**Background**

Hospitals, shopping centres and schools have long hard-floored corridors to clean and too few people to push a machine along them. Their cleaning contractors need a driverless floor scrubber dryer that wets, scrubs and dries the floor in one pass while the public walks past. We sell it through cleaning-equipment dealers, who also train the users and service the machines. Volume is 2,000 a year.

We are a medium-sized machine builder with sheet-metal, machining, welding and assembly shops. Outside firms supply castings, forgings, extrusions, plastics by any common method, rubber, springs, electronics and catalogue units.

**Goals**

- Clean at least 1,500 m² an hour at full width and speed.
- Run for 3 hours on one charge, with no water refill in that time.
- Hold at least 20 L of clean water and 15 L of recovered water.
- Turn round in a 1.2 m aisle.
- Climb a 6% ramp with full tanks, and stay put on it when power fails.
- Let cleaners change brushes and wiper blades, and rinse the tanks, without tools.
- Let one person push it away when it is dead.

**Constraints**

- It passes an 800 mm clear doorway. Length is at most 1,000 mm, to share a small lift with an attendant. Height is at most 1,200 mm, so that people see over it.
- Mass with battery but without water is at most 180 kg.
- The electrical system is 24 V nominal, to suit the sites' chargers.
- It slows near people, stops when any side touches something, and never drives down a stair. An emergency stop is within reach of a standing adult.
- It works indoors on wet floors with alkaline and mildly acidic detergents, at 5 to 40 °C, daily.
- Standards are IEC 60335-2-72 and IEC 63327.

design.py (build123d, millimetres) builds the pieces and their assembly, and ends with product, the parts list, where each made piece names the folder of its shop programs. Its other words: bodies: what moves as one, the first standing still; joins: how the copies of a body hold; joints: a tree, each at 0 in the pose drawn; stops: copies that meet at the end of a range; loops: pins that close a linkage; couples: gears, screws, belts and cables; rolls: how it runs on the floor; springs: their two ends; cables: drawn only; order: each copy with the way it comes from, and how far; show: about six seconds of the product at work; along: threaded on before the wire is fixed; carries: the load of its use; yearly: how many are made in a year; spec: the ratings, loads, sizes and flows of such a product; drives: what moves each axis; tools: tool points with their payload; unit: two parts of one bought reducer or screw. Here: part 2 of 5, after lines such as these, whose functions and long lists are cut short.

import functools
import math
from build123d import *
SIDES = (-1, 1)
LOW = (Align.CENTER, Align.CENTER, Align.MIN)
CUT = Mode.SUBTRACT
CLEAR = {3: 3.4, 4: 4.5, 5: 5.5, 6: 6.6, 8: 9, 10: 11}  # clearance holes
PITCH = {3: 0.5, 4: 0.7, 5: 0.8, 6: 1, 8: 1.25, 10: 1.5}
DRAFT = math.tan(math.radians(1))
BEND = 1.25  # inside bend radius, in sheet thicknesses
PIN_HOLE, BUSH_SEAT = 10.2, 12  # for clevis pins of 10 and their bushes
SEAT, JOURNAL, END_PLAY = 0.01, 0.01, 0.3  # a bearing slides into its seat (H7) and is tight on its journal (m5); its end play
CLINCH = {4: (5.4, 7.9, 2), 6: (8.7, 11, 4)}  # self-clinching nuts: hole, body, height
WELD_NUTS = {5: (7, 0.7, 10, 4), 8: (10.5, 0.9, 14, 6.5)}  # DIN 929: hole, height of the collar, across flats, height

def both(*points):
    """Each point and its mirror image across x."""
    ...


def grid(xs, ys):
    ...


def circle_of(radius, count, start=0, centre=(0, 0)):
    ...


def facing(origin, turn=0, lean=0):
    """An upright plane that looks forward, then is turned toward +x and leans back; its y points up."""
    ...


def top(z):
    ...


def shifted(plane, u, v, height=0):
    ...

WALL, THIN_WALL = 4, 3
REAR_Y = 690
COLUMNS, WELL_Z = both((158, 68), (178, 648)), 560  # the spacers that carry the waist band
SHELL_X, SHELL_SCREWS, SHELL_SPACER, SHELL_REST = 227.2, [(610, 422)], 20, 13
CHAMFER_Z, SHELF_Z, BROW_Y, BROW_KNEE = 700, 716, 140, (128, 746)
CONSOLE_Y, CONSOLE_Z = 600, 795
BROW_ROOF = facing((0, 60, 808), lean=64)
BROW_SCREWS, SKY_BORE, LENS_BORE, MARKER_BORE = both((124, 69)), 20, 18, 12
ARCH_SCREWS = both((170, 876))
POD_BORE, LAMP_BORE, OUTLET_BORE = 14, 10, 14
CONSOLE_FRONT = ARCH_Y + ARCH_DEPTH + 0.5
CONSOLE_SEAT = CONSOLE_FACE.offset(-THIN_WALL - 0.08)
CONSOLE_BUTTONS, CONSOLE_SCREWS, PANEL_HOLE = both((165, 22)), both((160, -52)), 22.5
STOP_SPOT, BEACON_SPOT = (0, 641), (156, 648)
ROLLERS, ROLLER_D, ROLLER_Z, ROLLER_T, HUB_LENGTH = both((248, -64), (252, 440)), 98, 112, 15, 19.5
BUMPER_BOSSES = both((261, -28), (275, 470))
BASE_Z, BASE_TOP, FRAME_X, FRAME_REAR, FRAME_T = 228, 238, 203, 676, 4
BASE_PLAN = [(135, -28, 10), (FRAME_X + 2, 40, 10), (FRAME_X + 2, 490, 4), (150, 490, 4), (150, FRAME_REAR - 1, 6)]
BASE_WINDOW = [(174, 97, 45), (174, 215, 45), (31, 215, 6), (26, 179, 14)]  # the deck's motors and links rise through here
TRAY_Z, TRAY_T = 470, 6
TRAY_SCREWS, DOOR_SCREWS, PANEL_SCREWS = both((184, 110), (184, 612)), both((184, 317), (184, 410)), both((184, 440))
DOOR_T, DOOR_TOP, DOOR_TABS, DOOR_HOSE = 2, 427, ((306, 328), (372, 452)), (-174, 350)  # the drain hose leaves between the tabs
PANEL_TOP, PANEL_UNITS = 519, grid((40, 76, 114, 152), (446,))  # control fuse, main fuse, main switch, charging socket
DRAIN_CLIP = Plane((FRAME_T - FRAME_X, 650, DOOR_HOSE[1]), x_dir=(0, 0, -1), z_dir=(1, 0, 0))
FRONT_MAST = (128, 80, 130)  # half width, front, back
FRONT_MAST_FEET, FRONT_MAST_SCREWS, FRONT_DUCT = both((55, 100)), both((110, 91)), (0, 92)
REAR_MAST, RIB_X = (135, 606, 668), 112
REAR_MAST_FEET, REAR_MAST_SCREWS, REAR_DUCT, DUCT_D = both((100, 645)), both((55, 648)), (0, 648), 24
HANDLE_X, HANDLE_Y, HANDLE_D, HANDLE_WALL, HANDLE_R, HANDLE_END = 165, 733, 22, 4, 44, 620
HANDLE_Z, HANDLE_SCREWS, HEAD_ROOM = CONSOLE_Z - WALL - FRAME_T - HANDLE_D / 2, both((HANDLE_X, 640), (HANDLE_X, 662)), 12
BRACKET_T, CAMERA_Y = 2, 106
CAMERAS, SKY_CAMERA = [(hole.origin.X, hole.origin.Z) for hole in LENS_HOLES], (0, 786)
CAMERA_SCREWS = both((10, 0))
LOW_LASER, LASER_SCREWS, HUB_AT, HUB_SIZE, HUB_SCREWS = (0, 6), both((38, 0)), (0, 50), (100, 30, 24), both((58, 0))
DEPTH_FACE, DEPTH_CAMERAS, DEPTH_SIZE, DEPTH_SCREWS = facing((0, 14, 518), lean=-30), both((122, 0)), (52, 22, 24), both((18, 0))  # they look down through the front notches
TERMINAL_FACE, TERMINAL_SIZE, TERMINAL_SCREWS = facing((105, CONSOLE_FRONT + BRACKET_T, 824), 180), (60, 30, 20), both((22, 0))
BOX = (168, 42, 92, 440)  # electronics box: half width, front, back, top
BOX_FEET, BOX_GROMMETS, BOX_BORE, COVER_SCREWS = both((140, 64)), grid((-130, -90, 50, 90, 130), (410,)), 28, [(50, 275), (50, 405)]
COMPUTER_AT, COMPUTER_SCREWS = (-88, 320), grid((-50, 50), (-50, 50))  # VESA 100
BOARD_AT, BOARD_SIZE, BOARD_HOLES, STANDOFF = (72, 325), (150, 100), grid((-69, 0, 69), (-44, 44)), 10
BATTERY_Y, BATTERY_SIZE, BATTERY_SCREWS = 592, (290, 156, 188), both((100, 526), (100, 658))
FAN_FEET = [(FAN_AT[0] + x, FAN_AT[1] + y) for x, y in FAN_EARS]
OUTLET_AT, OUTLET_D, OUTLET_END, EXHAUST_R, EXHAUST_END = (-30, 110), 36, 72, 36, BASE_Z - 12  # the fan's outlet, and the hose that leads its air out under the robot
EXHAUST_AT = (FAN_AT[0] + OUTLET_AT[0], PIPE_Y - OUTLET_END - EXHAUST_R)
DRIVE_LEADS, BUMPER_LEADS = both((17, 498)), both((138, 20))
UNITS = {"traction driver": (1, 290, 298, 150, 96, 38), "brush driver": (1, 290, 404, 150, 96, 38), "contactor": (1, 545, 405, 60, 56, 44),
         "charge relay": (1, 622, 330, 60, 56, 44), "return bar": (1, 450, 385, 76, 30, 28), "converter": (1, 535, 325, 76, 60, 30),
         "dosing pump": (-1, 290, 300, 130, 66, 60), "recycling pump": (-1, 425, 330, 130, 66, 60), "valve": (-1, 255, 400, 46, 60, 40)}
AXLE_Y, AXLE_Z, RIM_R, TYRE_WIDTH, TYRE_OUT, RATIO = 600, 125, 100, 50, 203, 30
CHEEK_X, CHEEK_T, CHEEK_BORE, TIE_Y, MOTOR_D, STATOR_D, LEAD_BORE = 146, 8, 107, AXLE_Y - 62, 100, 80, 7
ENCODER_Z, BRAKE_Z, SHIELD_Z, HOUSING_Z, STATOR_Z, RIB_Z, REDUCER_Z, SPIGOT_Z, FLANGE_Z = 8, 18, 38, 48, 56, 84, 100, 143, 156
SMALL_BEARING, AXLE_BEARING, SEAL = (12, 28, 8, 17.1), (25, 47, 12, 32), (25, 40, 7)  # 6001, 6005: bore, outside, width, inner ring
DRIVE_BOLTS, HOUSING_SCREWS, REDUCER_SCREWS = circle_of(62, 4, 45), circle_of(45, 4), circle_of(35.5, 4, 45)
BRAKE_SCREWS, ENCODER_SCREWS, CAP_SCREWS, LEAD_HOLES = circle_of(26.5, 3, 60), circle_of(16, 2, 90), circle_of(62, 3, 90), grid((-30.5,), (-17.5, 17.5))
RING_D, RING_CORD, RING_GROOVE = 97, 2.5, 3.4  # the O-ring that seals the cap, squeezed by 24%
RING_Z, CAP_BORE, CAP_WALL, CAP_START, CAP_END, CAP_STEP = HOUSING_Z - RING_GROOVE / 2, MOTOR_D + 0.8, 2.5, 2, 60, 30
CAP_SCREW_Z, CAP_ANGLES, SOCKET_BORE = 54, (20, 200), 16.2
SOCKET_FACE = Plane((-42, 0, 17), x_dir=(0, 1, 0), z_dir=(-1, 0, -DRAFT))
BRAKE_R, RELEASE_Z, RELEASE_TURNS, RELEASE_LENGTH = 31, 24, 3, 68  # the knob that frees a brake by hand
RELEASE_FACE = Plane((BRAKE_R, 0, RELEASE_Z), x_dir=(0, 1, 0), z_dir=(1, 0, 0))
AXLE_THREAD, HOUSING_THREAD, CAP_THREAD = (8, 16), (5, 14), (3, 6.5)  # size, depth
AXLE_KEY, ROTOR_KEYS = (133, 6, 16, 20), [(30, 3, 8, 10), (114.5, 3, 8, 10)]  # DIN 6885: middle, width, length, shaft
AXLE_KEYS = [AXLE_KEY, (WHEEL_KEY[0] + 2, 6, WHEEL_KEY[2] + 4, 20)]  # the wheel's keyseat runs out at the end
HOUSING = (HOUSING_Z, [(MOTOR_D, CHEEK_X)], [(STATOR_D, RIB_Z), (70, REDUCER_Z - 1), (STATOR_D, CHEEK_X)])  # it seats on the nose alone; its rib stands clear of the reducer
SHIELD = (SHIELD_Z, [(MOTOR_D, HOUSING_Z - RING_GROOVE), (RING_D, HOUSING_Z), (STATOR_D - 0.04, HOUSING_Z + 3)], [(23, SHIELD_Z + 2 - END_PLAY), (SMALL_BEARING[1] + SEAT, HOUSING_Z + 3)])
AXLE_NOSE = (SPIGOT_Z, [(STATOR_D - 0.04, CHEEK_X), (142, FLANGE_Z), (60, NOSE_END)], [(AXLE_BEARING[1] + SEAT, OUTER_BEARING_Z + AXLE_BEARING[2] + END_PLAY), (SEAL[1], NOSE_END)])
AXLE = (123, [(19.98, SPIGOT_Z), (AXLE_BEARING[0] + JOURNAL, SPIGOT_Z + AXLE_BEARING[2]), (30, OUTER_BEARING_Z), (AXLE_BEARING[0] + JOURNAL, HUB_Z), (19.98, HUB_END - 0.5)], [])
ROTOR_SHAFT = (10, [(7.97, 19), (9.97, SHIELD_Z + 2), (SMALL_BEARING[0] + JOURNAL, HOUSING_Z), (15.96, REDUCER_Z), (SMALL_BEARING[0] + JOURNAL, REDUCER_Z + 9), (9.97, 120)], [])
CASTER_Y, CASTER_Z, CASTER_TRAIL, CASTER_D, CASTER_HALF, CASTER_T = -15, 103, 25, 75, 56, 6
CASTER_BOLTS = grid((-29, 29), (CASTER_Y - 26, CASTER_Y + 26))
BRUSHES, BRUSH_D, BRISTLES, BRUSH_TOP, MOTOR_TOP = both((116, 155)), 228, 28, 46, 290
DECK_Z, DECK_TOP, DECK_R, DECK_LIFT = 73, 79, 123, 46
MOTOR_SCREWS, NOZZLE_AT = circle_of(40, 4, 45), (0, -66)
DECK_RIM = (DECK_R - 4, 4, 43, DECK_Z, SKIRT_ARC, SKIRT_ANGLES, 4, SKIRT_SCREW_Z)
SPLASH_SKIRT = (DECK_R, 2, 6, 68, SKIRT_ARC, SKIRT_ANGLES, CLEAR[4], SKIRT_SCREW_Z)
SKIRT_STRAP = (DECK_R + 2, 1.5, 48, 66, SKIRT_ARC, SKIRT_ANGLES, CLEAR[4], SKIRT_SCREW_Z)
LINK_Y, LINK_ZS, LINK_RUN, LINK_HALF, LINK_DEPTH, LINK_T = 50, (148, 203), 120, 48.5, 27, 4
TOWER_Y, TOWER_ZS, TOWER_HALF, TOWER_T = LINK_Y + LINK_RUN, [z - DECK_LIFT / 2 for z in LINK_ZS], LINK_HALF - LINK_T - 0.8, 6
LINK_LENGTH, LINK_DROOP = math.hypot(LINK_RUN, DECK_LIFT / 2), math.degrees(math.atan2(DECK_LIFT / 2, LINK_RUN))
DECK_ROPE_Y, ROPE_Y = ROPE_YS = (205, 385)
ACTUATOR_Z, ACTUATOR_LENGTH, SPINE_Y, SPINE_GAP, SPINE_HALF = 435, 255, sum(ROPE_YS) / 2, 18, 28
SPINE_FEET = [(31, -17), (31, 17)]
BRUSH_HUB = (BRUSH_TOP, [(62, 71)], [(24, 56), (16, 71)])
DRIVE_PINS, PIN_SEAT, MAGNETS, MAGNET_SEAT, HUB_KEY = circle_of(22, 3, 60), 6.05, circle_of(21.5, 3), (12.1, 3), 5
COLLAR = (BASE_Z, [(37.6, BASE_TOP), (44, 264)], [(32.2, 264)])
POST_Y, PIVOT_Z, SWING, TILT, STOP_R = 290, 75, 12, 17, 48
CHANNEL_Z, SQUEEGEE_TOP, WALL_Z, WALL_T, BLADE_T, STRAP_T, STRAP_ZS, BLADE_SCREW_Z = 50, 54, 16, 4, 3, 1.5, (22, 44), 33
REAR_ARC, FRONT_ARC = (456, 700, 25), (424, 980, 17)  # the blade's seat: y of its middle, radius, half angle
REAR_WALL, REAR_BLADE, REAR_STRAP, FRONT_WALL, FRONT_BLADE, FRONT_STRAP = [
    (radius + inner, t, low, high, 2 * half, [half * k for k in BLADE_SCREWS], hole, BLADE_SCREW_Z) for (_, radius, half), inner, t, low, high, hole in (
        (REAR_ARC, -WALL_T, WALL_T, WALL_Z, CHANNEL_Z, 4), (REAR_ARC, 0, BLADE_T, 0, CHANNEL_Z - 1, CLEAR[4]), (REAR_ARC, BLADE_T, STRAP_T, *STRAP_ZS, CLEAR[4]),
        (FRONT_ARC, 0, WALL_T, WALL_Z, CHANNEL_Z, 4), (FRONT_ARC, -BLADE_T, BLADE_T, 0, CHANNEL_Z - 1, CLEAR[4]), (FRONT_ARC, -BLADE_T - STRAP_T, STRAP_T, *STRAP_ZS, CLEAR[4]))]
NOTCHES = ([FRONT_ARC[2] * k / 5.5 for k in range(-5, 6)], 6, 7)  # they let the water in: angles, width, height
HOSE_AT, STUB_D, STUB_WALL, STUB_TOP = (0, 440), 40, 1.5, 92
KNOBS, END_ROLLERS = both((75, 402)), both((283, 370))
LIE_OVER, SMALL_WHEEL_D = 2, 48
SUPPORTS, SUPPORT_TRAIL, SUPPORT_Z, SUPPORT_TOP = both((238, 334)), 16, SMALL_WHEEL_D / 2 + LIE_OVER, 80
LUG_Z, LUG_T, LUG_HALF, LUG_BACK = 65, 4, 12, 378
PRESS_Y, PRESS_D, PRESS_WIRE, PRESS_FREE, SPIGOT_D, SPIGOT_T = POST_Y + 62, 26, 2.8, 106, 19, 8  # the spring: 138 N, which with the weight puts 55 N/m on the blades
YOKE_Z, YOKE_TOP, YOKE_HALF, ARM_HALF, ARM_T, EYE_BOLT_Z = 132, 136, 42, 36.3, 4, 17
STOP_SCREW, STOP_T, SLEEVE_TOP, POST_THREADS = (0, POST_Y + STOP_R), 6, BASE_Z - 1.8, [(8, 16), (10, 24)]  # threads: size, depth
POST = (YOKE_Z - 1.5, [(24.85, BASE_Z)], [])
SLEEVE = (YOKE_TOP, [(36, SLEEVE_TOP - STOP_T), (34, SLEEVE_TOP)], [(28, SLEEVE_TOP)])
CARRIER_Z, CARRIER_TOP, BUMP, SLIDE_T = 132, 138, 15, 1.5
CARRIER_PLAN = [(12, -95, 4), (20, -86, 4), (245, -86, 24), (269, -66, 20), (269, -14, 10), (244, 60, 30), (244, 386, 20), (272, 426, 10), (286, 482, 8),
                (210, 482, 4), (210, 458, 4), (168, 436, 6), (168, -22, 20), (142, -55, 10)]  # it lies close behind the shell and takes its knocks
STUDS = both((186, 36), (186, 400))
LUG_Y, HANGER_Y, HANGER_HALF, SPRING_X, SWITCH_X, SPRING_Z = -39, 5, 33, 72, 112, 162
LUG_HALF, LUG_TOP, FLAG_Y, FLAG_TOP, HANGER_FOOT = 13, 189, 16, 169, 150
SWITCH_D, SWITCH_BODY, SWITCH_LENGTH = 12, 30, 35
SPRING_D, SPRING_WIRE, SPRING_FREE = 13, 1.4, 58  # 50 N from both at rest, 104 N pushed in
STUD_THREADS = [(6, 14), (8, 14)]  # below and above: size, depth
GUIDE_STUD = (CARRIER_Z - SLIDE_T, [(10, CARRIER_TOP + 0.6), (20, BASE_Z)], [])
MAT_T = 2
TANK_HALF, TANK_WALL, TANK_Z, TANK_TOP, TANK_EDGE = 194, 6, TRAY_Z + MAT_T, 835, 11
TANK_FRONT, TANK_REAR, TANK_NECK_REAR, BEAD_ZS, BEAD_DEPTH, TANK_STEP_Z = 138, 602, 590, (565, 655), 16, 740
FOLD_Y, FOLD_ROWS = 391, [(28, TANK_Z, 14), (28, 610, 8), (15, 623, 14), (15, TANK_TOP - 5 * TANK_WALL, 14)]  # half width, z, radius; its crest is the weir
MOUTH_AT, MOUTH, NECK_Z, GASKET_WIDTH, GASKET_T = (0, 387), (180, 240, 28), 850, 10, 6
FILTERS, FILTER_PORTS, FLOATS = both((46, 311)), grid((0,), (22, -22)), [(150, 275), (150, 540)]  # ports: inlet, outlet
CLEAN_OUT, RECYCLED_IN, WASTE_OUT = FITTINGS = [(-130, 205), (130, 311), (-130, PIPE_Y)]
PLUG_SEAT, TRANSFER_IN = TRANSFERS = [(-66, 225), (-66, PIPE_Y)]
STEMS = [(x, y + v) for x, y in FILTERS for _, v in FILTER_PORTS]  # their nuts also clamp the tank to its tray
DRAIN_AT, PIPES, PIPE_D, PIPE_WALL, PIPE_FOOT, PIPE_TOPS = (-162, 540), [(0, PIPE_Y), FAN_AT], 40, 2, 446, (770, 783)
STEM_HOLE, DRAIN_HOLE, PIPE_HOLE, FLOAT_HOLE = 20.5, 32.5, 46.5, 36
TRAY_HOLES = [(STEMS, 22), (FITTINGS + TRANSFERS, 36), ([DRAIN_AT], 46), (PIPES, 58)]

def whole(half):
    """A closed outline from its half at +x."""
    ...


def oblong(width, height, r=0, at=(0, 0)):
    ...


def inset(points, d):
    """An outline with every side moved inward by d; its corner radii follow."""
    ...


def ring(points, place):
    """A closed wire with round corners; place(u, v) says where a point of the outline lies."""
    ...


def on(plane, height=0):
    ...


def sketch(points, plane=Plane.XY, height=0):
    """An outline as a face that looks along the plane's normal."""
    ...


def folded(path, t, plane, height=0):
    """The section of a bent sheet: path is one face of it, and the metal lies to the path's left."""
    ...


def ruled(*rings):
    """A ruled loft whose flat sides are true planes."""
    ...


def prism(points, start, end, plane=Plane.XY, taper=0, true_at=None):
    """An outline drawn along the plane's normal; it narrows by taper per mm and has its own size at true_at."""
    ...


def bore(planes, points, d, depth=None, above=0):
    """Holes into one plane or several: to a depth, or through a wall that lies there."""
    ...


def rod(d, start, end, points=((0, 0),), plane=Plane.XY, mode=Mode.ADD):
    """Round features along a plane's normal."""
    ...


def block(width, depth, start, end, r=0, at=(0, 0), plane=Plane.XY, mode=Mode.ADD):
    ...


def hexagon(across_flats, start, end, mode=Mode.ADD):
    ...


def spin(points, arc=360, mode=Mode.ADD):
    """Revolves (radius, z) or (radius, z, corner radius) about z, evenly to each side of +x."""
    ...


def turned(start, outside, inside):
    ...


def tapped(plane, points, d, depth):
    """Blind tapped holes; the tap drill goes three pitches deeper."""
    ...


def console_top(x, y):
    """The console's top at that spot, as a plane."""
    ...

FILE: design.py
# ======== Frame

def make_base_plate():
    face = top(BASE_TOP)
    with BuildPart() as plate:
        extrude(sketch(whole(BASE_PLAN), height=BASE_Z), BASE_TOP - BASE_Z)
        extrude(sketch(whole(BASE_WINDOW), height=BASE_Z), BASE_TOP - BASE_Z, mode=CUT)
        bore(face, [LOW_LASER, HOSE_AT], 52)
        bore(face, [EXHAUST_AT], OUTLET_D + 8)
        bore(face, grid((0,), ROPE_YS), round(COLLAR[1][0][0]))
        bore(face, DRIVE_LEADS + BUMPER_LEADS, 18)
        bore(face, [(0, POST_Y)], CLEAR[10])
        bore(face, BATTERY_SCREWS + STUDS, CLEAR[8])
        bore(face, [STOP_SCREW], 8)
        bore(face, BOX_FEET, CLEAR[5])
        bore(face, FAN_FEET + [(x, SPINE_Y + y) for x, y in both(*SPINE_FEET)], 6)
        bore(shifted(face, *LOW_LASER), LASER_SCREWS, 4)
    return plate.part


def unit_screws(name):
    """Where a unit's screws lie on its own back."""
    length, height = UNITS[name][3:5]
    return grid((12 - length / 2, length / 2 - 12), (12 - height / 2, height / 2 - 12) if height > 80 else (0,))


def unit_plane(name):
    """The inner face of the side frame behind a unit, looking inward."""
    s, y, z = UNITS[name][:3]
    return facing((s * (FRAME_X - FRAME_T), y, z), -s * 90)


def side_frame(s):
    crown, t = TRAY_Z - TRAY_T, FRAME_T
    high, back = crown - (BEND + 2) * t, FRAME_REAR - (BEND + 2) * t
    web = [(54, BASE_TOP, 0), (486, BASE_TOP, 0), (516, 276, 20), (640, 276, 20), (back, 305, 0), (back, high, 0), (54, high, 0)]
    with BuildPart() as frame:
        extrude(sketch(web, Plane.YZ, FRAME_X - t), t)
        extrude(folded([(FRAME_X, high - 5), (FRAME_X, crown), (168, crown)], t, Plane.XZ, -632), 632 - 70)  # carries the tray
        for low, end in DOOR_TABS:
            extrude(folded([(FRAME_X, back - 5), (FRAME_X, FRAME_REAR), (170, FRAME_REAR)], t, Plane.XY, low), min(end, high) - low)
        block(110, 150, FRAME_X - t, FRAME_X, 16, (140, 350), Plane.YZ, CUT)
        bore(top(crown), TRAY_SCREWS[1::2], CLINCH[6][0])
        bore(top(crown), STUDS[3:], 12)  # for the driver
        bore(facing((0, FRAME_REAR, 0)), DOOR_SCREWS + PANEL_SCREWS, 4)
        bore(Plane.YZ.offset(FRAME_X), SHELL_SCREWS, 4)
        if s < 0:
            mirror(about=Plane.YZ, mode=Mode.REPLACE)
            bore(top(crown), [DRAIN_AT], 42)
            bore(DRAIN_CLIP, [(0, 0)], CLEAR[5])
        for name in (n for n in UNITS if UNITS[n][0] == s):
            bore(unit_plane(name), unit_screws(name), CLEAR[4])
    return frame.part


def make_left_frame():
    return side_frame(1)


def make_right_frame():
    return side_frame(-1)


def make_drive_cheek():
    drop = BASE_Z - AXLE_Z
    with BuildPart() as cheek:
        extrude(sketch([(72, drop, 0), (-72, drop, 0), (-72, -72, 60), (72, -72, 60)], height=CHEEK_X - CHEEK_T), CHEEK_T)
        bore(top(CHEEK_X), [(0, 0)], CHEEK_BORE)
        bore(top(CHEEK_X), DRIVE_BOLTS, 8)
    return cheek.part


def make_cheek_tie():
    half = CHEEK_X - CHEEK_T
    with BuildPart() as tie:
        extrude(sketch(whole([(half, BASE_Z, 0), (half, 186, 0), (half - 14, 186, 6), (80, 204, 30)]), Plane.XZ, -TIE_Y), 4)
    return tie.part


def make_caster_bracket():
    h, z, t = CASTER_HALF, CASTER_Z, CASTER_T
    flank = [(-52, z, 0), (24, z, 0), (24, 126, 6), (68, 132, 12), (88, BASE_Z, 0), (28, BASE_Z, 0), (28, 200, 30), (-30, 128, 10), (-52, 124, 4)]
    with BuildPart() as bracket:
        extrude(folded([(-h, BASE_Z), (-h, z), (h, z), (h, BASE_Z)], t, Plane.XZ, -90), 150)
        extrude(sketch(flank, Plane.YZ, -h), 2 * h, mode=Mode.INTERSECT)
        rod(PIN_HOLE, -h, h, grid((LINK_Y,), LINK_ZS), Plane.YZ, CUT)
        bore(top(z + t), CASTER_BOLTS, 6)
    return bracket.part


def make_spring_hanger():
    middle, h = (SPRING_X + SWITCH_X) / 2, HANGER_HALF
    with BuildPart() as hanger:
        extrude(sketch([(-h, BASE_Z, 0), (-h, HANGER_FOOT, 8), (h, HANGER_FOOT, 8), (h, BASE_Z, 0)], Plane.XZ, -2), 4)
        bore(Plane.XZ, [(SPRING_X - middle, SPRING_Z)], 8.1)
        bore(Plane.XZ, [(SWITCH_X - middle, SPRING_Z)], SWITCH_D)
    return hanger.part


def make_spine():
    """One of two plates, back to back, from which both actuators hang."""
    x, reach, crown = SPINE_GAP / 2, ROPE_Y - SPINE_Y, ACTUATOR_Z + 24
    flank = whole([(SPINE_HALF, BASE_TOP, 0), (SPINE_HALF, ACTUATOR_Z - 12, 8), (reach + 18, ACTUATOR_Z - 12, 8), (reach + 18, crown, 8)])
    with BuildPart() as spine:
        extrude(folded([(x, crown), (x, BASE_TOP), (x + 34, BASE_TOP)], FRAME_T, Plane.XZ, -150), 300)
        extrude(sketch(flank, Plane.YZ), 50, mode=Mode.INTERSECT)
        bore(Plane.YZ.offset(x), both((reach, ACTUATOR_Z)), PIN_HOLE)
        bore(top(BASE_TOP), SPINE_FEET, CLEAR[6])
    return spine.part


def make_tank_tray():
    face = top(TRAY_Z)
    with BuildPart() as tray:
        extrude(sketch(whole([(140, 14, 10), (FRAME_X, 60, 10), (FRAME_X, FRAME_REAR, 6)]), face, -TRAY_T), TRAY_T)
        for spots, d in TRAY_HOLES:
            bore(face, spots, d)
        bore(face, [FRONT_DUCT, REAR_DUCT], DUCT_D)
        bore(face, TRAY_SCREWS, CLEAR[6])
        bore(shifted(face, *HUB_AT), HUB_SCREWS, 4)
        bore(face, FRONT_MAST_FEET + REAR_MAST_FEET, 6)
        bore(face, COLUMNS, 5)
    return tray.part


def make_rear_door():
    face = facing((0, FRAME_REAR + DOOR_T, 0))
    with BuildPart() as door:
        extrude(sketch(whole([(148, BASE_Z, 6), (148, 280, 12), (200, 304, 8), (200, DOOR_TOP, 3)]), face), DOOR_T)
        with BuildSketch(face):  # vents
            with Locations((0, 290)), GridLocations(80, 14, 3, 4):
                SlotOverall(64, 6)
        extrude(amount=DOOR_T, mode=CUT)
        block(80, 42, 0, DOOR_T, 21, (DOOR_HOSE[0] - 19, DOOR_HOSE[1]), face, CUT)  # open to the side: the door comes off and the hose stays
        bore(face, DOOR_SCREWS, CLEAR[4])
    return door.part


def make_rear_panel():
    """It stays on when the door is off, with fuses, main switch and charging socket."""
    face = facing((0, FRAME_REAR + DOOR_T, 0))
    with BuildPart() as panel:
        extrude(sketch(whole([(200, DOOR_TOP + 1, 3), (200, PANEL_TOP, 6)]), face), DOOR_T)
        bore(face, PANEL_UNITS, PANEL_HOLE)
        bore(face, PANEL_SCREWS, CLEAR[4])
    return panel.part


def make_depth_bracket():
    """Its two ears carry the depth cameras; the horns' leads pass between them."""
    tip, knee = (DEPTH_FACE.from_local_coords((0, v)) for v in (12, -20))
    web = whole([(112, TRAY_Z, 0), (112, 492, 3), (150, 492, 4), (150, 540, 0), (94, 540, 0), (94, 488, 5)])
    with BuildPart() as bracket:
        extrude(folded([(tip.Y, tip.Z), (knee.Y, knee.Z), (knee.Y, TRAY_Z), (HUB_AT[1] + 16, TRAY_Z)], BRACKET_T, Plane.YZ, -150), 300)
        extrude(sketch(web, Plane.XZ, -100), 100, mode=Mode.INTERSECT)
        bore([shifted(DEPTH_FACE, *spot) for spot in DEPTH_CAMERAS], DEPTH_SCREWS, CLEAR[3], 3, 1)
        bore(shifted(top(TRAY_Z), *HUB_AT), HUB_SCREWS, CLEAR[4])
    return bracket.part


def make_front_mast():
    (half, front, back), crown = FRONT_MAST, SHELF_Z - WALL
    with BuildPart() as mast:
        extrude(folded([(front, TRAY_Z), (back, TRAY_Z), (back, crown), (front - 14, crown)], FRAME_T, Plane.YZ, -half), 2 * half)
        extrude(sketch(oblong(DUCT_D + 12, 50, 14, (0, FRONT_DUCT[1] - 7)), height=TRAY_Z), FRAME_T, mode=CUT)
        block(130, 120, -back, FRAME_T - back, 20, (0, 610), Plane.XZ, CUT)
        bore(top(TRAY_Z), FRONT_MAST_FEET, CLEAR[6])
        bore(top(crown), FRONT_MAST_FEET, 16)  # for the driver
        bore(top(crown), [FRONT_DUCT], DUCT_D)
        bore(top(crown), FRONT_MAST_SCREWS, CLINCH[6][0])
    return mast.part


def make_rear_mast():
    (half, front, back), crown, wide = REAR_MAST, CONSOLE_Z - WALL, HANDLE_X + 22
    with BuildPart() as mast:
        extrude(folded([(back + 10, crown), (front, crown), (front, TRAY_Z), (back, TRAY_Z)], FRAME_T, Plane.YZ, -wide), 2 * wide)
        extrude(sketch(whole([(half, TRAY_Z, 0), (half, 640, 30), (wide, 740, 20), (wide, crown, 0)]), Plane.XZ, -REAR_Y), 100, mode=Mode.INTERSECT)
        block(140, 180, -front - FRAME_T, -front, 20, (0, 630), Plane.XZ, CUT)
        bore([top(TRAY_Z), top(crown)], [REAR_DUCT], DUCT_D)
        bore(top(TRAY_Z), REAR_MAST_FEET, CLEAR[6])
        bore(top(crown), REAR_MAST_FEET, 16)  # for the driver
        bore(top(crown), HANDLE_SCREWS, CLEAR[6])
        bore(top(crown), REAR_MAST_SCREWS, CLINCH[6][0])
    return mast.part


def make_mast_rib():
    """Two of them carry the push on the handle down the rear mast."""
    (_, front, back), low, high = REAR_MAST, TRAY_Z + FRAME_T, CONSOLE_Z - WALL - FRAME_T
    web, bend = front + FRAME_T, BEND * FRAME_T + 1
    with BuildPart() as rib:
        flank = [(web + bend, low, 0), (back - 4, low, 0), (back - 4, high, 0), (web + bend, high, 0), (web, high - bend, 0), (web, low + bend, 0)]
        extrude(sketch(flank, Plane.YZ, -FRAME_T / 2), FRAME_T)
    return rib.part


def make_handle():
    with BuildPart() as handle:
        with BuildLine(top(HANDLE_Z)) as path:
            FilletPolyline((-HANDLE_X, HANDLE_END), (-HANDLE_X, HANDLE_Y), (HANDLE_X, HANDLE_Y), (HANDLE_X, HANDLE_END), radius=HANDLE_R)
        with BuildSketch(facing((-HANDLE_X, HANDLE_END, HANDLE_Z))):
            Circle(HANDLE_D / 2)
            Circle(HANDLE_D / 2 - HANDLE_WALL, mode=CUT)
        sweep(path=path.line)
        bore(top(HANDLE_Z + HANDLE_D / 2), HANDLE_SCREWS, 6, HANDLE_D)
    return handle.part


def make_camera_bracket():
    roof = BROW_ROOF.offset(-THIN_WALL)
    tip, back = roof.from_local_coords((0, 80)), CAMERA_Y + BRACKET_T
    knee = (CAMERA_Y, tip.Z + (CAMERA_Y - tip.Y) * roof.y_dir.Z / roof.y_dir.Y)
    web = facing((0, CAMERA_Y, 0))
    with BuildPart() as bracket:
        section = [(76, SHELF_Z + BRACKET_T), (CAMERA_Y, SHELF_Z + BRACKET_T), knee, (tip.Y, tip.Z)]
        extrude(folded(section[::-1], BRACKET_T, Plane.YZ, -136), 272)
        block(DUCT_D + 20, 70, SHELF_Z, SHELF_Z + 24, 0, (0, back - 20), mode=CUT)
        bore(top(SHELF_Z), FRONT_MAST_SCREWS, CLEAR[6])
        bore([shifted(web, *spot) for spot in (*CAMERAS, SKY_CAMERA)], CAMERA_SCREWS, CLEAR[3])
        bore(roof, BROW_SCREWS, CLINCH[4][0])
    return bracket.part


def make_console_bracket():
    """Its tongue ends in a fork under the stop switch's nut, which takes the blow on the button."""
    inner, under_nut = CONSOLE_SEAT, console_top(*STOP_SPOT).offset(-THIN_WALL - 4.1)
    knee, prong = (under_nut.from_local_coords((0, v)) for v in (CONSOLE_FRONT - STOP_SPOT[1], 16))
    web = [(188, CONSOLE_Z, 0), (188, 892, 6), (130, 892, 6), (130, 848, 12), (84, 848, 10), (46, 940, 20), (46, 970, 0)]
    tip = inner.from_local_coords((0, CONSOLE_SCREWS[0][1] + 14))
    heel = tip.Y + (CONSOLE_Z - tip.Z) * inner.y_dir.Y / inner.y_dir.Z
    with BuildPart() as bracket:
        extrude(folded([(prong.Y, prong.Z), (CONSOLE_FRONT, knee.Z), (CONSOLE_FRONT, CONSOLE_Z), (heel, CONSOLE_Z), (tip.Y, tip.Z)], BRACKET_T, Plane.YZ, -188), 376)
        extrude(sketch(whole(web), Plane.XZ, -REAR_Y), 100, mode=Mode.INTERSECT)
        block(272, 40, CONSOLE_Z, 900, 0, (0, heel + 8), mode=CUT)  # room for the screen
        block(24, 60, -6, 1, 8, (0, 18.5), under_nut, CUT)
        bore(top(CONSOLE_Z), REAR_MAST_SCREWS, CLEAR[6], 1, BRACKET_T + 1)
        bore(top(CONSOLE_Z), HANDLE_SCREWS, HEAD_ROOM, 1, BRACKET_T + 1)
        bore(top(CONSOLE_Z), [REAR_DUCT], DUCT_D)
        bore(facing((0, CONSOLE_FRONT, 0)), ARCH_SCREWS, 4.8)
        bore(TERMINAL_FACE, TERMINAL_SCREWS, CLEAR[4])
        bore(inner, CONSOLE_SCREWS, WELD_NUTS[5][0])
    return bracket.part


def make_electronics_box():
    (half, front, back, crown), t = BOX, BRACKET_T
    inner, gap = facing((0, back - t, 0)), (BEND + 2) * t
    with BuildPart() as box:
        extrude(folded([(front, BASE_TOP), (back, BASE_TOP), (back, crown), (front, crown)], t, Plane.YZ, gap - half), 2 * (half - gap))
        extrude(folded([(half, front), (half, back), (-half, back), (-half, front)], t, Plane.XY, BASE_TOP + gap), crown - BASE_TOP - 2 * gap)
        bore(inner, BOX_GROMMETS, BOX_BORE)
        bore(shifted(inner, *COMPUTER_AT), COMPUTER_SCREWS, CLEAR[4])
        bore(shifted(inner, *BOARD_AT), BOARD_HOLES, 4.2)
        bore([Plane.YZ.offset(s * half) for s in SIDES], COVER_SCREWS, CLINCH[4][0])
        bore(top(BASE_TOP), BOX_FEET, WELD_NUTS[5][0])
    return box.part


def make_electronics_cover():
    (half, front, _, crown), t = BOX, BRACKET_T
    with BuildPart() as cover:
        extrude(folded([(half, front + 28), (half, front - 3), (-half, front - 3), (-half, front + 28)], t, Plane.XY, BASE_TOP + 7), crown - BASE_TOP - 7)
        block(62, 62, -front, 6 - front, 4, (0, BASE_TOP), Plane.XZ, CUT)  # it comes off over the low scanner
        bore([Plane.YZ.offset(s * half) for s in SIDES], COVER_SCREWS, CLEAR[4])
    return cover.part


def make_controller_board():
    with BuildPart() as board:
        block(*BOARD_SIZE, 0, 1.6, 3)
        bore(Plane.XY, BOARD_HOLES, 3.2)
    return board.part


# ======== Traction drive

def make_motor_housing():
    with BuildPart() as housing:
        turned(*HOUSING)
        for end in (top(CHEEK_X), top(HOUSING_Z).reverse()):
            tapped(end, HOUSING_SCREWS, *HOUSING_THREAD)
        tapped(radial(MOTOR_D / 2, CAP_ANGLES, CAP_SCREW_Z), [(0, 0)], *CAP_THREAD)
    return housing.part


def make_end_shield():
    face = top(HOUSING_Z + 3)
    with BuildPart() as shield:
        turned(*SHIELD)
        bore(face, HOUSING_SCREWS, CLEAR[5], 14)
        bore(face, BRAKE_SCREWS, 4, 14)
        bore(face, LEAD_HOLES, LEAD_BORE, 14)
    return shield.part


def make_axle_nose():
    face = top(FLANGE_Z)
    with BuildPart() as nose:
        turned(*AXLE_NOSE)
        bore(face, DRIVE_BOLTS, CLEAR[8], 14)
        bore(face, HOUSING_SCREWS, CLEAR[5], 14)
        bore(face, REDUCER_SCREWS, CLEAR[4], 14)
    return nose.part


def keyseat(middle, width, length, shaft):
    """A DIN 6885 keyseat on the +x side of a shaft along z."""
    depth = width / 2 + 0.5
    extrude(sketch(oblong(width, length, width / 2, (0, middle)), Plane.YZ, shaft / 2 - depth), width, mode=CUT)


def keyway_reach(width, shaft):
    return (shaft + width) / 2 - 0.2


def keyway(width, shaft, start, end):
    reach = keyway_reach(width, shaft)
    block(reach, width, start, end, at=(reach / 2, 0), mode=CUT)


def make_axle():
    with BuildPart() as axle:
        turned(*AXLE)
        tapped(top(AXLE[1][-1][1]), [(0, 0)], *AXLE_THREAD)
        for key in AXLE_KEYS:
            keyseat(*key)
    return axle.part


def make_rotor_shaft():
    with BuildPart() as shaft:
        turned(*ROTOR_SHAFT)
        for key in ROTOR_KEYS:
            keyseat(*key)
    return shaft.part


def cap_radius(z, d=0):
    return CAP_BORE / 2 + CAP_WALL - d + (z - RING_Z) * DRAFT / 2


@functools.cache
def cap_body(d):
    """A cup over brake, encoder and end shield, with a flat for the socket."""
    low, high = (SOCKET_FACE.from_local_coords((0, v, -d)) for v in (SOCKET_FACE.origin.Z, SOCKET_FACE.origin.Z - CAP_STEP - d))
    with BuildPart() as body:
        spin([(0, CAP_START + d), (cap_radius(CAP_START + d, d), CAP_START + d, 4 - d), (cap_radius(CAP_END + d, d), CAP_END + d), (0, CAP_END + d)])
        add(prism([(-60, low.Z, 0), (low.X, low.Z, 0), (high.X, high.Z, 1 + d), (-60, high.Z, 0)], -60, 60, Plane.XZ), mode=CUT)
    return body.part


def motor_cap_moulding():
    with BuildPart() as cap:
        add(cap_body(0))
        add(cap_body(CAP_WALL), mode=CUT)
        chamfer(cap.edges().group_by(Axis.Z)[-1].sort_by(SortBy.RADIUS)[0], 0.8)
    return cap.part


def make_motor_cap():
    with BuildPart() as cap:
        add(motor_cap_moulding())
        bore(SOCKET_FACE, [(0, 0)], SOCKET_BORE, 4, 3)
        bore(RELEASE_SEAT, [(0, 0)], OUTLET_BORE, 4, 3)
        bore(CAP_SEATS, [(0, 0)], CLEAR[3], 4, 3)
    return cap.part


@functools.cache
def hub_cap_body(d):
    with BuildPart() as body:
        with BuildSketch(Plane.XZ):
            with BuildLine():
                rim, crown = (101 - 1.6 * d, TYRE_OUT - 0.4 * d), (0, TYRE_OUT + 22 - d)
                Spline(rim, (70, TYRE_OUT + 14.5 - 1.03 * d), crown, tangents=((-0.7, 0.7), (-1, 0)))
                Polyline(crown, (0, rim[1]), rim)
            make_face()
        revolve(axis=Axis.Z)
        with Locations([(x, y, TYRE_OUT + THIN_WALL - d) for x, y in CAP_SCREWS]):
            Cone(4.5 + d * 0.8, 5.2 + d * 0.8, 22, align=LOW, mode=CUT)
    return body.part


def make_hub_cap():
    with BuildPart() as cap:
        add(hub_cap_body(0))
        add(hub_cap_body(THIN_WALL), mode=CUT)
        bore(top(TYRE_OUT + THIN_WALL), CAP_SCREWS, CLEAR[4], THIN_WALL)
    return cap.part


# ======== Brush deck

def make_deck_plate():
    with BuildPart() as plate:
        with BuildSketch(top(DECK_Z)) as plan:
            with Locations(BRUSHES):
                Circle(DECK_R)
            with Locations((0, BRUSHES[0][1])):
                Rectangle(100, 130)
            fillet([v for v in plan.vertices() if abs(v.X) < 50], 12)
        extrude(amount=DECK_TOP - DECK_Z)
        faces = [shifted(top(DECK_TOP), *spot) for spot in BRUSHES]
        bore(faces, [(0, 0)], 40.5)
        bore(faces, MOTOR_SCREWS, CLEAR[6])
        bore(faces, [NOZZLE_AT], 10)
        bore(top(DECK_TOP), [(0, DECK_ROPE_Y)], 6)
    return plate.part


def make_deck_tower():
    """One of the two lugs that take the links' rear pins."""
    crown = TOWER_ZS[1] + 15
    with BuildPart() as tower:
        flank = [(-18, DECK_TOP, 0), (48, DECK_TOP, 0), (48, DECK_TOP + 8, 4), (18, TOWER_ZS[0], 30), (18, crown, 14), (-18, crown, 14)]
        extrude(sketch(flank, Plane.YZ, -TOWER_T / 2), TOWER_T)
        bore(Plane.YZ, grid((0,), TOWER_ZS), PIN_HOLE)
    return tower.part


def make_deck_link():
    """A channel whose front pivot is its origin."""
    h, far = LINK_HALF, LINK_LENGTH
    flank = [(-13, 13, 12), (-13, -13, 12), (28, -13, 3), (28, -LINK_DEPTH, 0), (far - 34, -LINK_DEPTH, 0), (far - 34, -13, 3), (far + 13, -13, 12), (far + 13, 13, 12)]
    with BuildPart() as link:
        extrude(folded([(-h, 13), (-h, -LINK_DEPTH), (h, -LINK_DEPTH), (h, 13)], LINK_T, Plane.XZ, -far - 13), far + 26)
        extrude(sketch(flank, Plane.YZ, -h), 2 * h, mode=Mode.INTERSECT)
        rod(BUSH_SEAT, -h, h, [(0, 0), (far, 0)], Plane.YZ, CUT)
    return link.part


def radial(radius, angles, z):
    """Planes that look outward from the z axis."""
    return [facing((radius * math.cos(math.radians(a)), radius * math.sin(math.radians(a)), z), a + 90) for a in angles]


def rolled(inner, t, low, high, arc, angles, hole, z):
    """A strip rolled about z, with a row of holes."""
    with BuildPart() as strip:
        spin([(inner, low), (inner + t, low), (inner + t, high), (inner, high)], arc)
        bore(radial(inner + t, angles, z), [(0, 0)], hole)
    return strip.part


def make_deck_rim():
    return rolled(*DECK_RIM)


def make_splash_skirt():
    return rolled(*SPLASH_SKIRT)


def make_skirt_strap():
    return rolled(*SKIRT_STRAP)


def make_brush_hub():
    (_, floor), (hole, crown) = BRUSH_HUB[2]
    with BuildPart() as hub:
        turned(*BRUSH_HUB)
        keyway(HUB_KEY, hole, floor, crown)
        rod(PIN_SEAT, BRUSH_TOP, crown, DRIVE_PINS, mode=CUT)
        bore(top(BRUSH_TOP).reverse(), MAGNETS, *MAGNET_SEAT)
    return hub.part


def make_actuator_collar():
    with BuildPart() as collar:
        turned(*COLLAR)
    return collar.part


# ======== Squeegee

def make_swing_post():
    with BuildPart() as post:
        turned(*POST)
        tapped(top(BASE_Z), [(0, 0)], *POST_THREADS[1])
        tapped(top(POST[0]).reverse(), [(0, 0)], *POST_THREADS[0])
    return post.part


def make_yoke_sleeve():
    with BuildPart() as sleeve:
        turned(*SLEEVE)
    return sleeve.part


def make_yoke():
    """Its origin lies on the swing axis."""
    h = YOKE_HALF
    flank = whole([(14, PIVOT_Z - 12 - LIE_OVER, 10), (26, 110, 20), (26, YOKE_TOP, 0)])
    with BuildPart() as yoke:
        extrude(folded([(h, 60), (h, YOKE_TOP), (-h, YOKE_TOP), (-h, 60)], ARM_T, Plane.XZ, -30), 60)
        extrude(sketch(flank, Plane.YZ, -h), 2 * h, mode=Mode.INTERSECT)
        extrude(sketch(whole([(28, 0, 0), (28, 30, 6), (17, PRESS_Y - POST_Y + 16, 12)]), height=YOKE_Z), ARM_T)  # the tongue over the spring
        bore(top(YOKE_TOP), [(0, 0)], SLEEVE[2][0][0] + 0.5)
        bore(top(YOKE_TOP), [(0, PRESS_Y - POST_Y)], 6)
        block(PIN_HOLE, PIN_HOLE + LIE_OVER, -h, h, PIN_HOLE / 2, (0, PIVOT_Z - LIE_OVER / 2), Plane.YZ, CUT)
    return yoke.part


def make_stop_plate():
    """It sits on the yoke's sleeve, close under the base; the stop screw's head runs in its slot."""
    play = 0.4
    end = SWING - math.degrees(play / STOP_R)
    with BuildPart() as plate:
        extrude(sketch(whole([(26, -26, 25), (26, STOP_R + 16, 12)]), height=SLEEVE_TOP - STOP_T), STOP_T)
        with BuildSketch(top(SLEEVE_TOP)):
            Circle(SLEEVE[1][1][0] / 2 + 0.2)
            SlotArc(Edge.make_circle(STOP_R, start_angle=90 - end, end_angle=90 + end), CAP_HEADS[8][0] + 2 * play)
        extrude(amount=-STOP_T, mode=CUT)
    return plate.part

def make_squeegee_arm():
    h, z, (knob_x, knob_y) = ARM_HALF, SQUEEGEE_TOP, KNOBS[1]
    flat, crown, ear = h - (BEND + 1) * ARM_T - 1, PIVOT_Z + 13, 20
    plan = whole([(flat, POST_Y - ear, 0), (flat, POST_Y + 40, 12), (knob_x + 22, knob_y - 22, 10), (knob_x + 22, knob_y + 14, 5)])
    with BuildPart() as arm:
        extrude(folded([(-h, crown), (-h, z), (h, z), (h, crown)], ARM_T, Plane.XZ, -POST_Y - ear), 2 * ear)
        extrude(sketch([(POST_Y + i * ear, v, r) for i, v, r in ((-1, z, 0), (1, z, 0), (1, crown, 12), (-1, crown, 12))], Plane.YZ, -h), 2 * h, mode=Mode.INTERSECT)
        extrude(sketch(plan, height=z), ARM_T)
        for x, y in KNOBS:  # open slots: the squeegee comes off when the knobs are eased, or when it catches on a post
            block(CLEAR[8], 40, z, z + ARM_T, CLEAR[8] / 2, (x, y + 20 - CLEAR[8] / 2), mode=CUT)
        rod(BUSH_SEAT, -h, h, [(POST_Y, PIVOT_Z)], Plane.YZ, CUT)
        bore(top(z + ARM_T), [(0, PRESS_Y), (0, ROPE_Y)], 6)
    return arm.part


def make_squeegee_spring():
    return tube(PRESS_D, PRESS_WIRE, 0, YOKE_Z - SQUEEGEE_TOP - ARM_T)


def arc_y(arc, x, off=0):
    middle, radius, _ = arc
    return middle - radius + math.sqrt((radius + off) ** 2 - x * x)


def make_squeegee_top():
    tip, (roller_x, roller_y), (knob_x, knob_y), lug_x = 298, END_ROLLERS[1], KNOBS[1], SUPPORTS[1][0]
    front = lambda x: (x, arc_y(FRONT_ARC, x, -7))
    with BuildPart() as plate:
        with BuildSketch(top(CHANNEL_Z)):
            with BuildLine():
                ThreePointArc(*((x, arc_y(REAR_ARC, x, 7)) for x in (0, tip / 2, tip)))
                FilletPolyline((tip, arc_y(REAR_ARC, tip, 7)), (tip, roller_y - 12), (roller_x - 14, roller_y - 12), (roller_x - 14, LUG_BACK),
                               (lug_x - 20, LUG_BACK), front(lug_x - 40), radius=4)
                ThreePointArc(front(lug_x - 40), front(160), front(knob_x + 34))
                FilletPolyline(front(knob_x + 34), (knob_x + 20, knob_y - 10), (0, knob_y - 10), radius=6)
                mirror(about=Plane.YZ)
            make_face()
            with Locations(HOSE_AT):
                SlotOverall(36, 23, mode=CUT)
        extrude(amount=SQUEEGEE_TOP - CHANNEL_Z)
        bore(top(SQUEEGEE_TOP), KNOBS, WELD_NUTS[8][0])
        bore(top(SQUEEGEE_TOP), END_ROLLERS, 6)
    return plate.part


def make_rear_wall():
    return rolled(*REAR_WALL)


def make_rear_blade():
    return rolled(*REAR_BLADE)


def make_rear_strap():
    return rolled(*REAR_STRAP)


def make_front_wall():
    return rolled(*FRONT_WALL)


def make_front_blade():
    angles, width, height = NOTCHES
    with BuildPart() as blade:
        add(rolled(*FRONT_BLADE))
        for plane in radial(FRONT_ARC[1], angles, 0):
            block(width, 2 * height, -6, 3, plane=plane, mode=CUT)
    return blade.part


def make_front_strap():
    return rolled(*FRONT_STRAP)


def tube(outside, wall, start, end):
    with BuildPart() as pipe:
        rod(outside, start, end)
        rod(outside - 2 * wall, start, end, mode=CUT)
    return pipe.part


def make_hose_stub():
    return tube(STUB_D, STUB_WALL, SQUEEGEE_TOP, STUB_TOP)


def make_wheel_lug():
    """An angle on the squeegee's front edge; its origin lies on the caster's stem."""
    back, crown = LUG_BACK - SUPPORTS[0][1], LUG_Z + LUG_T
    with BuildPart() as lug:
        extrude(folded([(back, CHANNEL_Z - 4), (back, crown), (-LUG_HALF, crown)], LUG_T, Plane.YZ, -LUG_HALF), 2 * LUG_HALF)
        extrude(sketch(whole([(LUG_HALF, -LUG_HALF, 10), (LUG_HALF, back, 0)])), crown, mode=Mode.INTERSECT)
        bore(top(crown), [(0, 0)], 8)
    return lug.part


def make_support_stem():
    with BuildPart() as stem:
        spin([(0, 50), (7, 50), (7, 51.8), (4.5, 51.8), (4.5, 55), (15, 55), (15, 59, 1), (4, 59), (4, SUPPORT_TOP, 0.6), (0, SUPPORT_TOP)])
        hexagon(13, 59, 62)
    return stem.part


def make_support_fork():
    leg = [(-11, 53, 0), (11, 53, 0), (SUPPORT_TRAIL + 9, SUPPORT_Z - 7, 6), (SUPPORT_TRAIL - 7, SUPPORT_Z - 7, 6)]
    with BuildPart() as fork:
        spin([(4.6, 52), (17, 52), (17, 55, 1), (4.6, 55)])
        add([prism(leg, s * 9.2, s * 11.2, Plane.YZ) for s in SIDES])
        rod(6, -13, 13, [(SUPPORT_TRAIL, SUPPORT_Z)], Plane.YZ)
    return fork.part


def make_support_wheel():
    r = SMALL_WHEEL_D / 2
    return round_part((3.05, -9), (8, -9), (8, -7.5), (r, -7.5, 4), (r, 7.5, 4), (8, 7.5), (8, 9), (3.05, 9))


def make_small_wheel():
    r = SMALL_WHEEL_D / 2
    with BuildPart() as wheel:
        spin([(4.1, 0), (7.4, 0), (7.7, 14, 1.5), (r - 4.3, 14, 1.5), (r - 4, 4), (r, 4, 1.5), (r - 0.3, 17.5, 3), (7.6, 17.5), (7.4, HUB_LENGTH), (4.1, HUB_LENGTH)])
    return wheel.part


# ======== Bumper carrier

def make_bumper_carrier():
    t, edge = CARRIER_TOP - CARRIER_Z, CARRIER_PLAN[-1][1]
    with BuildPart() as carrier:
        extrude(sketch(whole(CARRIER_PLAN), height=CARRIER_Z), t)
        for x, y, z in both((SPRING_X, LUG_Y, LUG_TOP), (SWITCH_X, FLAG_Y + t, FLAG_TOP)):  # lugs for the springs, flags behind the switches
            extrude(folded([(edge - 2, CARRIER_Z), (y, CARRIER_Z), (y, z)], t, Plane.YZ, x - LUG_HALF), 2 * LUG_HALF)
        with BuildSketch(top(CARRIER_Z)):
            with Locations([(x, y - BUMP / 2) for x, y in STUDS]):
                SlotCenterToCenter(BUMP - 0.8, GUIDE_STUD[1][0][0] + 0.8, 90)
        extrude(amount=t, mode=CUT)
        bore(top(CARRIER_TOP), BUMPER_BOSSES, 5)
        bore(top(CARRIER_TOP), ROLLERS, 6)
    return carrier.part


def make_guide_stud():
    with BuildPart() as stud:
        turned(*GUIDE_STUD)
        tapped(top(GUIDE_STUD[0]).reverse(), [(0, 0)], *STUD_THREADS[0])
        tapped(top(BASE_Z), [(0, 0)], *STUD_THREADS[1])
    return stud.part


def make_bumper_spring():
    return tube(SPRING_D, SPRING_WIRE, 0, HANGER_Y - LUG_Y)


# ======== Tank

def mouth(grow=0):
    return inset(oblong(*MOUTH, MOUTH_AT), -grow)


def beads(y, way):
    """Grooves across a wall, from below; they stiffen it against the fan's vacuum."""
    return [(y + way * deep, z + dz, r) for z in BEAD_ZS for deep, dz, r in ((0, -24, 12), (BEAD_DEPTH, -8, 8), (BEAD_DEPTH, 8, 8), (0, 24, 12))]


def tank_side(lean):
    """The tank's section, with its upright walls set in by lean. A stepped fold in the floor parts the clean side in front from the waste side behind."""
    front, rear, neck = TANK_FRONT + lean, TANK_REAR - lean, TANK_NECK_REAR - lean
    fold = [(FOLD_Y + s * (half + lean), z, r) for s in SIDES for half, z, r in FOLD_ROWS[::-s]]
    return [(front, TANK_Z, 16), *fold, (rear, TANK_Z, 16), *beads(rear, -1), (rear, TANK_STEP_Z, 12), (neck, TANK_STEP_Z + 12, 8), (neck, TANK_TOP, 24),
            (228 + lean, TANK_TOP, 40), (front, 790, 40), *beads(front, 1)[::-1]]


@functools.cache
def tank_body(d):
    with BuildPart() as body:
        add(ruled(*(ring(inset(tank_side(abs(x) * DRAFT), d), on(Plane.YZ, x)) for x in (d - TANK_HALF, 0, TANK_HALF - d))))
        ends = body.faces().filter_by(Axis.X).sort_by(Axis.X)
        fillet(ends[0].edges() + ends[-1].edges(), TANK_EDGE - d)
        extrude(sketch(mouth(19 - d), height=TANK_TOP - 10), NECK_Z - d - TANK_TOP + 10)
        fillet(body.faces().filter_by(Axis.Z).sort_by(Axis.Z)[-2].inner_wires()[0].edges(), 3 + d)
        fillet(body.edges().group_by(Axis.Z)[-1], 9 - d)
    return body.part


def make_tank():
    floor = top(TANK_Z + TANK_WALL)
    with BuildPart() as tank:
        add(tank_body(0))
        add(tank_body(TANK_WALL), mode=CUT)
        extrude(sketch(mouth(), height=NECK_Z - 8), 10, mode=CUT)
        bore(floor, STEMS + FITTINGS + TRANSFERS, STEM_HOLE)
        bore(floor, [DRAIN_AT], DRAIN_HOLE)
        bore(floor, PIPES, PIPE_HOLE)
        bore(top(TANK_TOP), FLOATS, FLOAT_HOLE)
    return tank.part


def mat_plan():
    return whole([(TANK_HALF, TANK_FRONT, 10), (TANK_HALF, TANK_REAR, 10)])


def make_tank_mat():
    """The tank presses it round every hole in the tray, so spilt water runs off outside the side frames."""
    with BuildPart() as mat:
        extrude(sketch(mat_plan(), height=TRAY_Z), MAT_T)
        for spots, d in TRAY_HOLES:
            bore(top(TANK_Z), spots, d)
    return mat.part


def make_cover_gasket():
    """Drawn with the fan off; at 5 kPa the cover presses it with 220 N, to about 4."""
    with BuildPart() as gasket:
        extrude(sketch(mouth(GASKET_WIDTH), height=NECK_Z), GASKET_T)
        extrude(sketch(mouth(), height=NECK_Z), GASKET_T, mode=CUT)
    return gasket.part


@functools.cache
def cover_body(d):
    crown = NECK_Z + GASKET_T + WALL
    with BuildPart() as body:
        add(prism(mouth(22.5 - d * 0.7), NECK_Z - 4 - d, crown - d, taper=2 * DRAFT, true_at=crown))
        add(prism(inset(oblong(30, 130, 10, MOUTH_AT), d), crown - 5, crown + 20 - d, taper=4 * DRAFT))  # the grip
    return body.part


def make_tank_cover():
    with BuildPart() as cover:
        add(cover_body(0))
        add(cover_body(WALL), mode=CUT)
    return cover.part


def make_suction_pipe():
    return tube(PIPE_D, PIPE_WALL, PIPE_FOOT, PIPE_TOPS[0])


def make_air_pipe():
    return tube(PIPE_D, PIPE_WALL, PIPE_FOOT, PIPE_TOPS[1])


# ======== Standard parts

CAP_HEADS = {4: (7, 3), 5: (8.5, 4), 6: (10, 5), 8: (13, 6), 10: (16, 8)}  # ISO 4762: head, key
BUTTON_HEADS = {3: (5.7, 2), 4: (7.6, 2.5), 5: (9.5, 3), 6: (10.5, 4), 8: (14, 5)}  # ISO 7380: head, key
TAPPING_HEADS = {3.5: (6.6, 2.9), 4.2: (8, 3.5)}


def round_part(*outline):
    with BuildPart() as part:
        spin(outline)
    return part.part


def shank(d, length):
    return [(0, -length), (0.38 * d, -length), (d / 2, 0.12 * d - length), (d / 2, 0)]


def cap_screw(d, length):
    head, key = CAP_HEADS[d]
    with BuildPart() as screw:
        spin(shank(d, length) + [(head / 2, 0), (head / 2, 0.9 * d), (head / 2 - 0.09 * d, d), (0, d)])
        hexagon(key, 0.45 * d, d, CUT)
    return screw.part


def button_screw(d, length):
    head, key = BUTTON_HEADS[d]
    with BuildPart() as screw:
        spin(shank(d, length) + [(head / 2, 0), (head / 2, 0.09 * d), (0.4 * head, 0.55 * d, 0.45 * d), (0, 0.55 * d)])
        hexagon(key, 0.22 * d, d, CUT)
    return screw.part


def tapping_screw(d, length):
    head, height = TAPPING_HEADS[d]
    with BuildPart() as screw:
        spin([(0, -length), (0.1 * d, -length), (d / 2, 0.8 * d - length), (d / 2, 0), (head / 2, 0), (head / 2, height, 0.45 * height), (0, height)])
        block(d, 0.8, height / 2, height, mode=CUT)
        block(0.8, d, height / 2, height, mode=CUT)
    return screw.part


def shoulder_screw(length):
    """ISO 7379, shoulder 8 and thread M6; its origin lies where the shoulder seats."""
    with BuildPart() as screw:
        spin(shank(6, 11) + [(3.99, 0), (3.99, length), (6.5, length), (6.5, length + 5.5, 0.6), (0, length + 5.5)])
        hexagon(4, length + 2.5, length + 5.5, CUT)
    return screw.part


def washer(hole, outside, t):
    return tube(outside, (outside - hole) / 2, 0, t)


def nut(d, across_flats, height, collar=0):
    with BuildPart() as part:
        hexagon(across_flats, 0, height)
        if collar:
            rod(0.94 * across_flats, height, height + collar)
        rod(d, 0, height + collar, mode=CUT)
    return part.part


def clinch_nut(d):
    hole, body, height = CLINCH[d]
    return round_part((d / 2, -0.9), (hole / 2, -0.9), (hole / 2, 0), (body / 2, 0), (body / 2, height), (d / 2, height))


def weld_nut(d):
    hole, collar, across_flats, height = WELD_NUTS[d]
    with BuildPart() as part:
        hexagon(across_flats, 0, height)
        rod(hole - 0.1, -collar, 0)
        rod(d, -collar, height, mode=CUT)
    return part.part


def hose_clamp(d, width=9, barb=None):
    """A band round a hose of that diameter, with its screw or ear toward +x. On a barb it is drawn with the hose's wall under it"""
    with BuildPart() as clamp:
        rod(d + 1.4, -width / 2, width / 2)
        block(d / 6 + 1, d / 3, -width / 2, width / 2, 0.8, (d / 2 + d / 12, 0))
        rod(barb or d, -width / 2, width / 2, mode=CUT)
    return clamp.part


def make_cap_ring():
    with BuildPart() as seal:
        Torus((RING_D + RING_CORD) / 2, RING_CORD / 2)
    return seal.part


def hexagon_spacer(d, across_flats, length):
    with BuildPart() as spacer:
        hexagon(across_flats, 0, length)
        rod(d, -6, 0)
        bore(top(length), [(0, 0)], d, 12)
    return spacer.part


def inner_ring(bearing):
    hole, _, width, split_at = bearing
    return washer(hole, split_at, width)


def outer_ring(bearing):
    _, outside, width, split_at = bearing
    return washer(split_at + 0.1, outside, width)


def flanged_bush(hole, outside, length, flange, t):
    """Its origin lies under the flange."""
    return round_part((hole / 2, -length), (outside / 2, -length), (outside / 2, 0), (flange / 2, 0), (flange / 2, t), (hole / 2, t))


def clevis_pin(grip):
    """Its origin lies in the middle of the grip, with the head toward +z."""
    h = grip / 2
    return round_part((0, -h - 4), (4.2, -h - 4), (4.97, -h - 3), (4.97, -h - 1.05), (4, -h - 1.05), (4, -h), (4.97, -h), (4.97, h), (7.5, h), (7.5, h + 3, 0.8), (0, h + 3))


def e_clip():
    with BuildPart() as clip:
        spin([(4, 0), (8, 0), (8, 1), (4, 1)])
        block(8, 6.6, 0, 1, at=(4, 0), mode=CUT)
    return clip.part


def grommet(hole, wall, way):
    r = hole / 2
    return round_part((way / 2, -2), (r + 2, -2, 1), (r + 2, 0), (r, 0), (r, wall), (r + 2, wall), (r + 2, wall + 2, 1), (way / 2, wall + 2))


def parallel_key(width, length, shaft, square_end=False):
    outline = [(u, v, r * (v < 0 or not square_end)) for u, v, r in oblong(width, length, width / 2)]
    with BuildPart() as key:
        extrude(sketch(outline, Plane.YZ, (shaft - width - 1) / 2), width)
    return key.part


def dowel(d, length):
    return round_part((0, 0), (0.4 * d, 0), (d / 2, 0.1 * d), (d / 2, length - 0.1 * d), (0.4 * d, length), (0, length))


def make_magnet():
    return round_part((0, 0), (6, 0), (6, 3), (0, 3))


def make_eye_bolt():
    with BuildPart() as bolt:
        spin(shank(6, 13) + [(8, 0), (6, 6), (0, 6)])
        with Locations(facing((0, 0, EYE_BOLT_Z))):
            Torus(10, 3)
    return bolt.part


def make_star_knob():
    with BuildPart() as knob:
        spin(shank(8, 16) + [(9, 0), (9, 14, 2), (20, 16, 2), (20, 26, 4), (0, 26)])
        rod(12, 10, 26, circle_of(22, 6), mode=CUT)
    return knob.part


def make_thumb_screw():
    return round_part(*shank(4, 10), (4, 0), (4, 6), (8, 6, 0.6), (8, 9.5, 0.6), (0, 9.5))


# ======== Bought parts of the drives

def make_stator():
    r, a, b = STATOR_D / 2 - 0.03, STATOR_Z, RIB_Z
    return round_part((26, a - 3.5), (37, a - 3.5, 1.5), (37, a), (r, a), (r, b), (34, b), (34, b + 4, 1.5), (26, b + 4), (26, b), (24, b), (24, a), (26, a))


def make_rotor():
    return tube(47, 15.5, STATOR_Z, RIB_Z)


def keyed_hub(outside, start, end):
    _, width, _, shaft = ROTOR_KEYS[0]
    with BuildPart() as hub:
        add(tube(outside, (outside - shaft) / 2, start, end))
        keyway(width, shaft, start, end)
    return hub.part


def make_sun_gear():
    return keyed_hub(18, 109, 120)


def make_brake_hub():
    return keyed_hub(20, 24, SHIELD_Z - 2)


def make_encoder_disc():
    return tube(22, 7, 11, BRAKE_Z - 1)


def make_reducer_case():
    r, seat, race = STATOR_D / 2 - 0.03, REDUCER_Z + SMALL_BEARING[2], (SMALL_BEARING[1] + SEAT) / 2
    with BuildPart() as case:
        spin([(race, REDUCER_Z), (r, REDUCER_Z, 0.5), (r, SPIGOT_Z), (21.5, SPIGOT_Z), (21.5, SPIGOT_Z - 3), (31, SPIGOT_Z - 3), (31, seat + 1), (11.5, seat + 1), (11.5, seat), (race, seat)])
        bore(top(SPIGOT_Z), REDUCER_SCREWS, 4, 15)
    return case.part


def make_planet_carrier():
    end = SPIGOT_Z
    with BuildPart() as carrier:
        spin([(10, 110), (30, 110), (30, end - 4), (15, end - 4), (15, end), (10, end), (10, AXLE[0] - 0.5), (0, AXLE[0] - 0.5), (0, 121), (10, 121)])
        keyway(6, 20, AXLE[0], end)
    return carrier.part


def make_brake():
    with BuildPart() as brake:
        spin([(11, BRAKE_Z), (BRAKE_R, BRAKE_Z, 1), (BRAKE_R, 29), (29.5, 29), (29.5, 33), (BRAKE_R, 33), (BRAKE_R, SHIELD_Z), (11, SHIELD_Z)])
        bore(RELEASE_FACE, [(0, 0)], 6, 16)
        rod(CLEAR[4], BRAKE_Z, SHIELD_Z, BRAKE_SCREWS, mode=CUT)
        rod(3, BRAKE_Z, BRAKE_Z + 8, ENCODER_SCREWS, mode=CUT)
    return brake.part


def make_release_knob():
    """Screwed home, its cone wedges the brake's armature off the disc."""
    shoulder = RELEASE_TURNS * PITCH[6]
    with BuildPart() as knob:
        spin([(0, -11), (1, -11), (3, -8), (3, shoulder), (4, shoulder), (4, RELEASE_LENGTH - 14), (14, RELEASE_LENGTH - 12, 1), (14, RELEASE_LENGTH, 3), (0, RELEASE_LENGTH)])
        rod(8, RELEASE_LENGTH - 15, RELEASE_LENGTH, circle_of(15.5, 6), mode=CUT)
    return knob.part


def make_motor_socket():
    return round_part((0, -7), (8, -7), (8, 0), (10, 0), (10, 1.5), (7.5, 1.5), (7.5, 8, 0.5), (0, 8))


def make_motor_plug():
    """An angled plug; its cable leaves toward +x."""
    with BuildPart() as plug:
        spin([(7.5, 1.5), (10, 1.5), (10, 28, 4), (0, 28), (0, 8.5), (7.5, 8.5)])
        rod(15, 0, 22, [(0, 19)], Plane.YZ)
    return plug.part
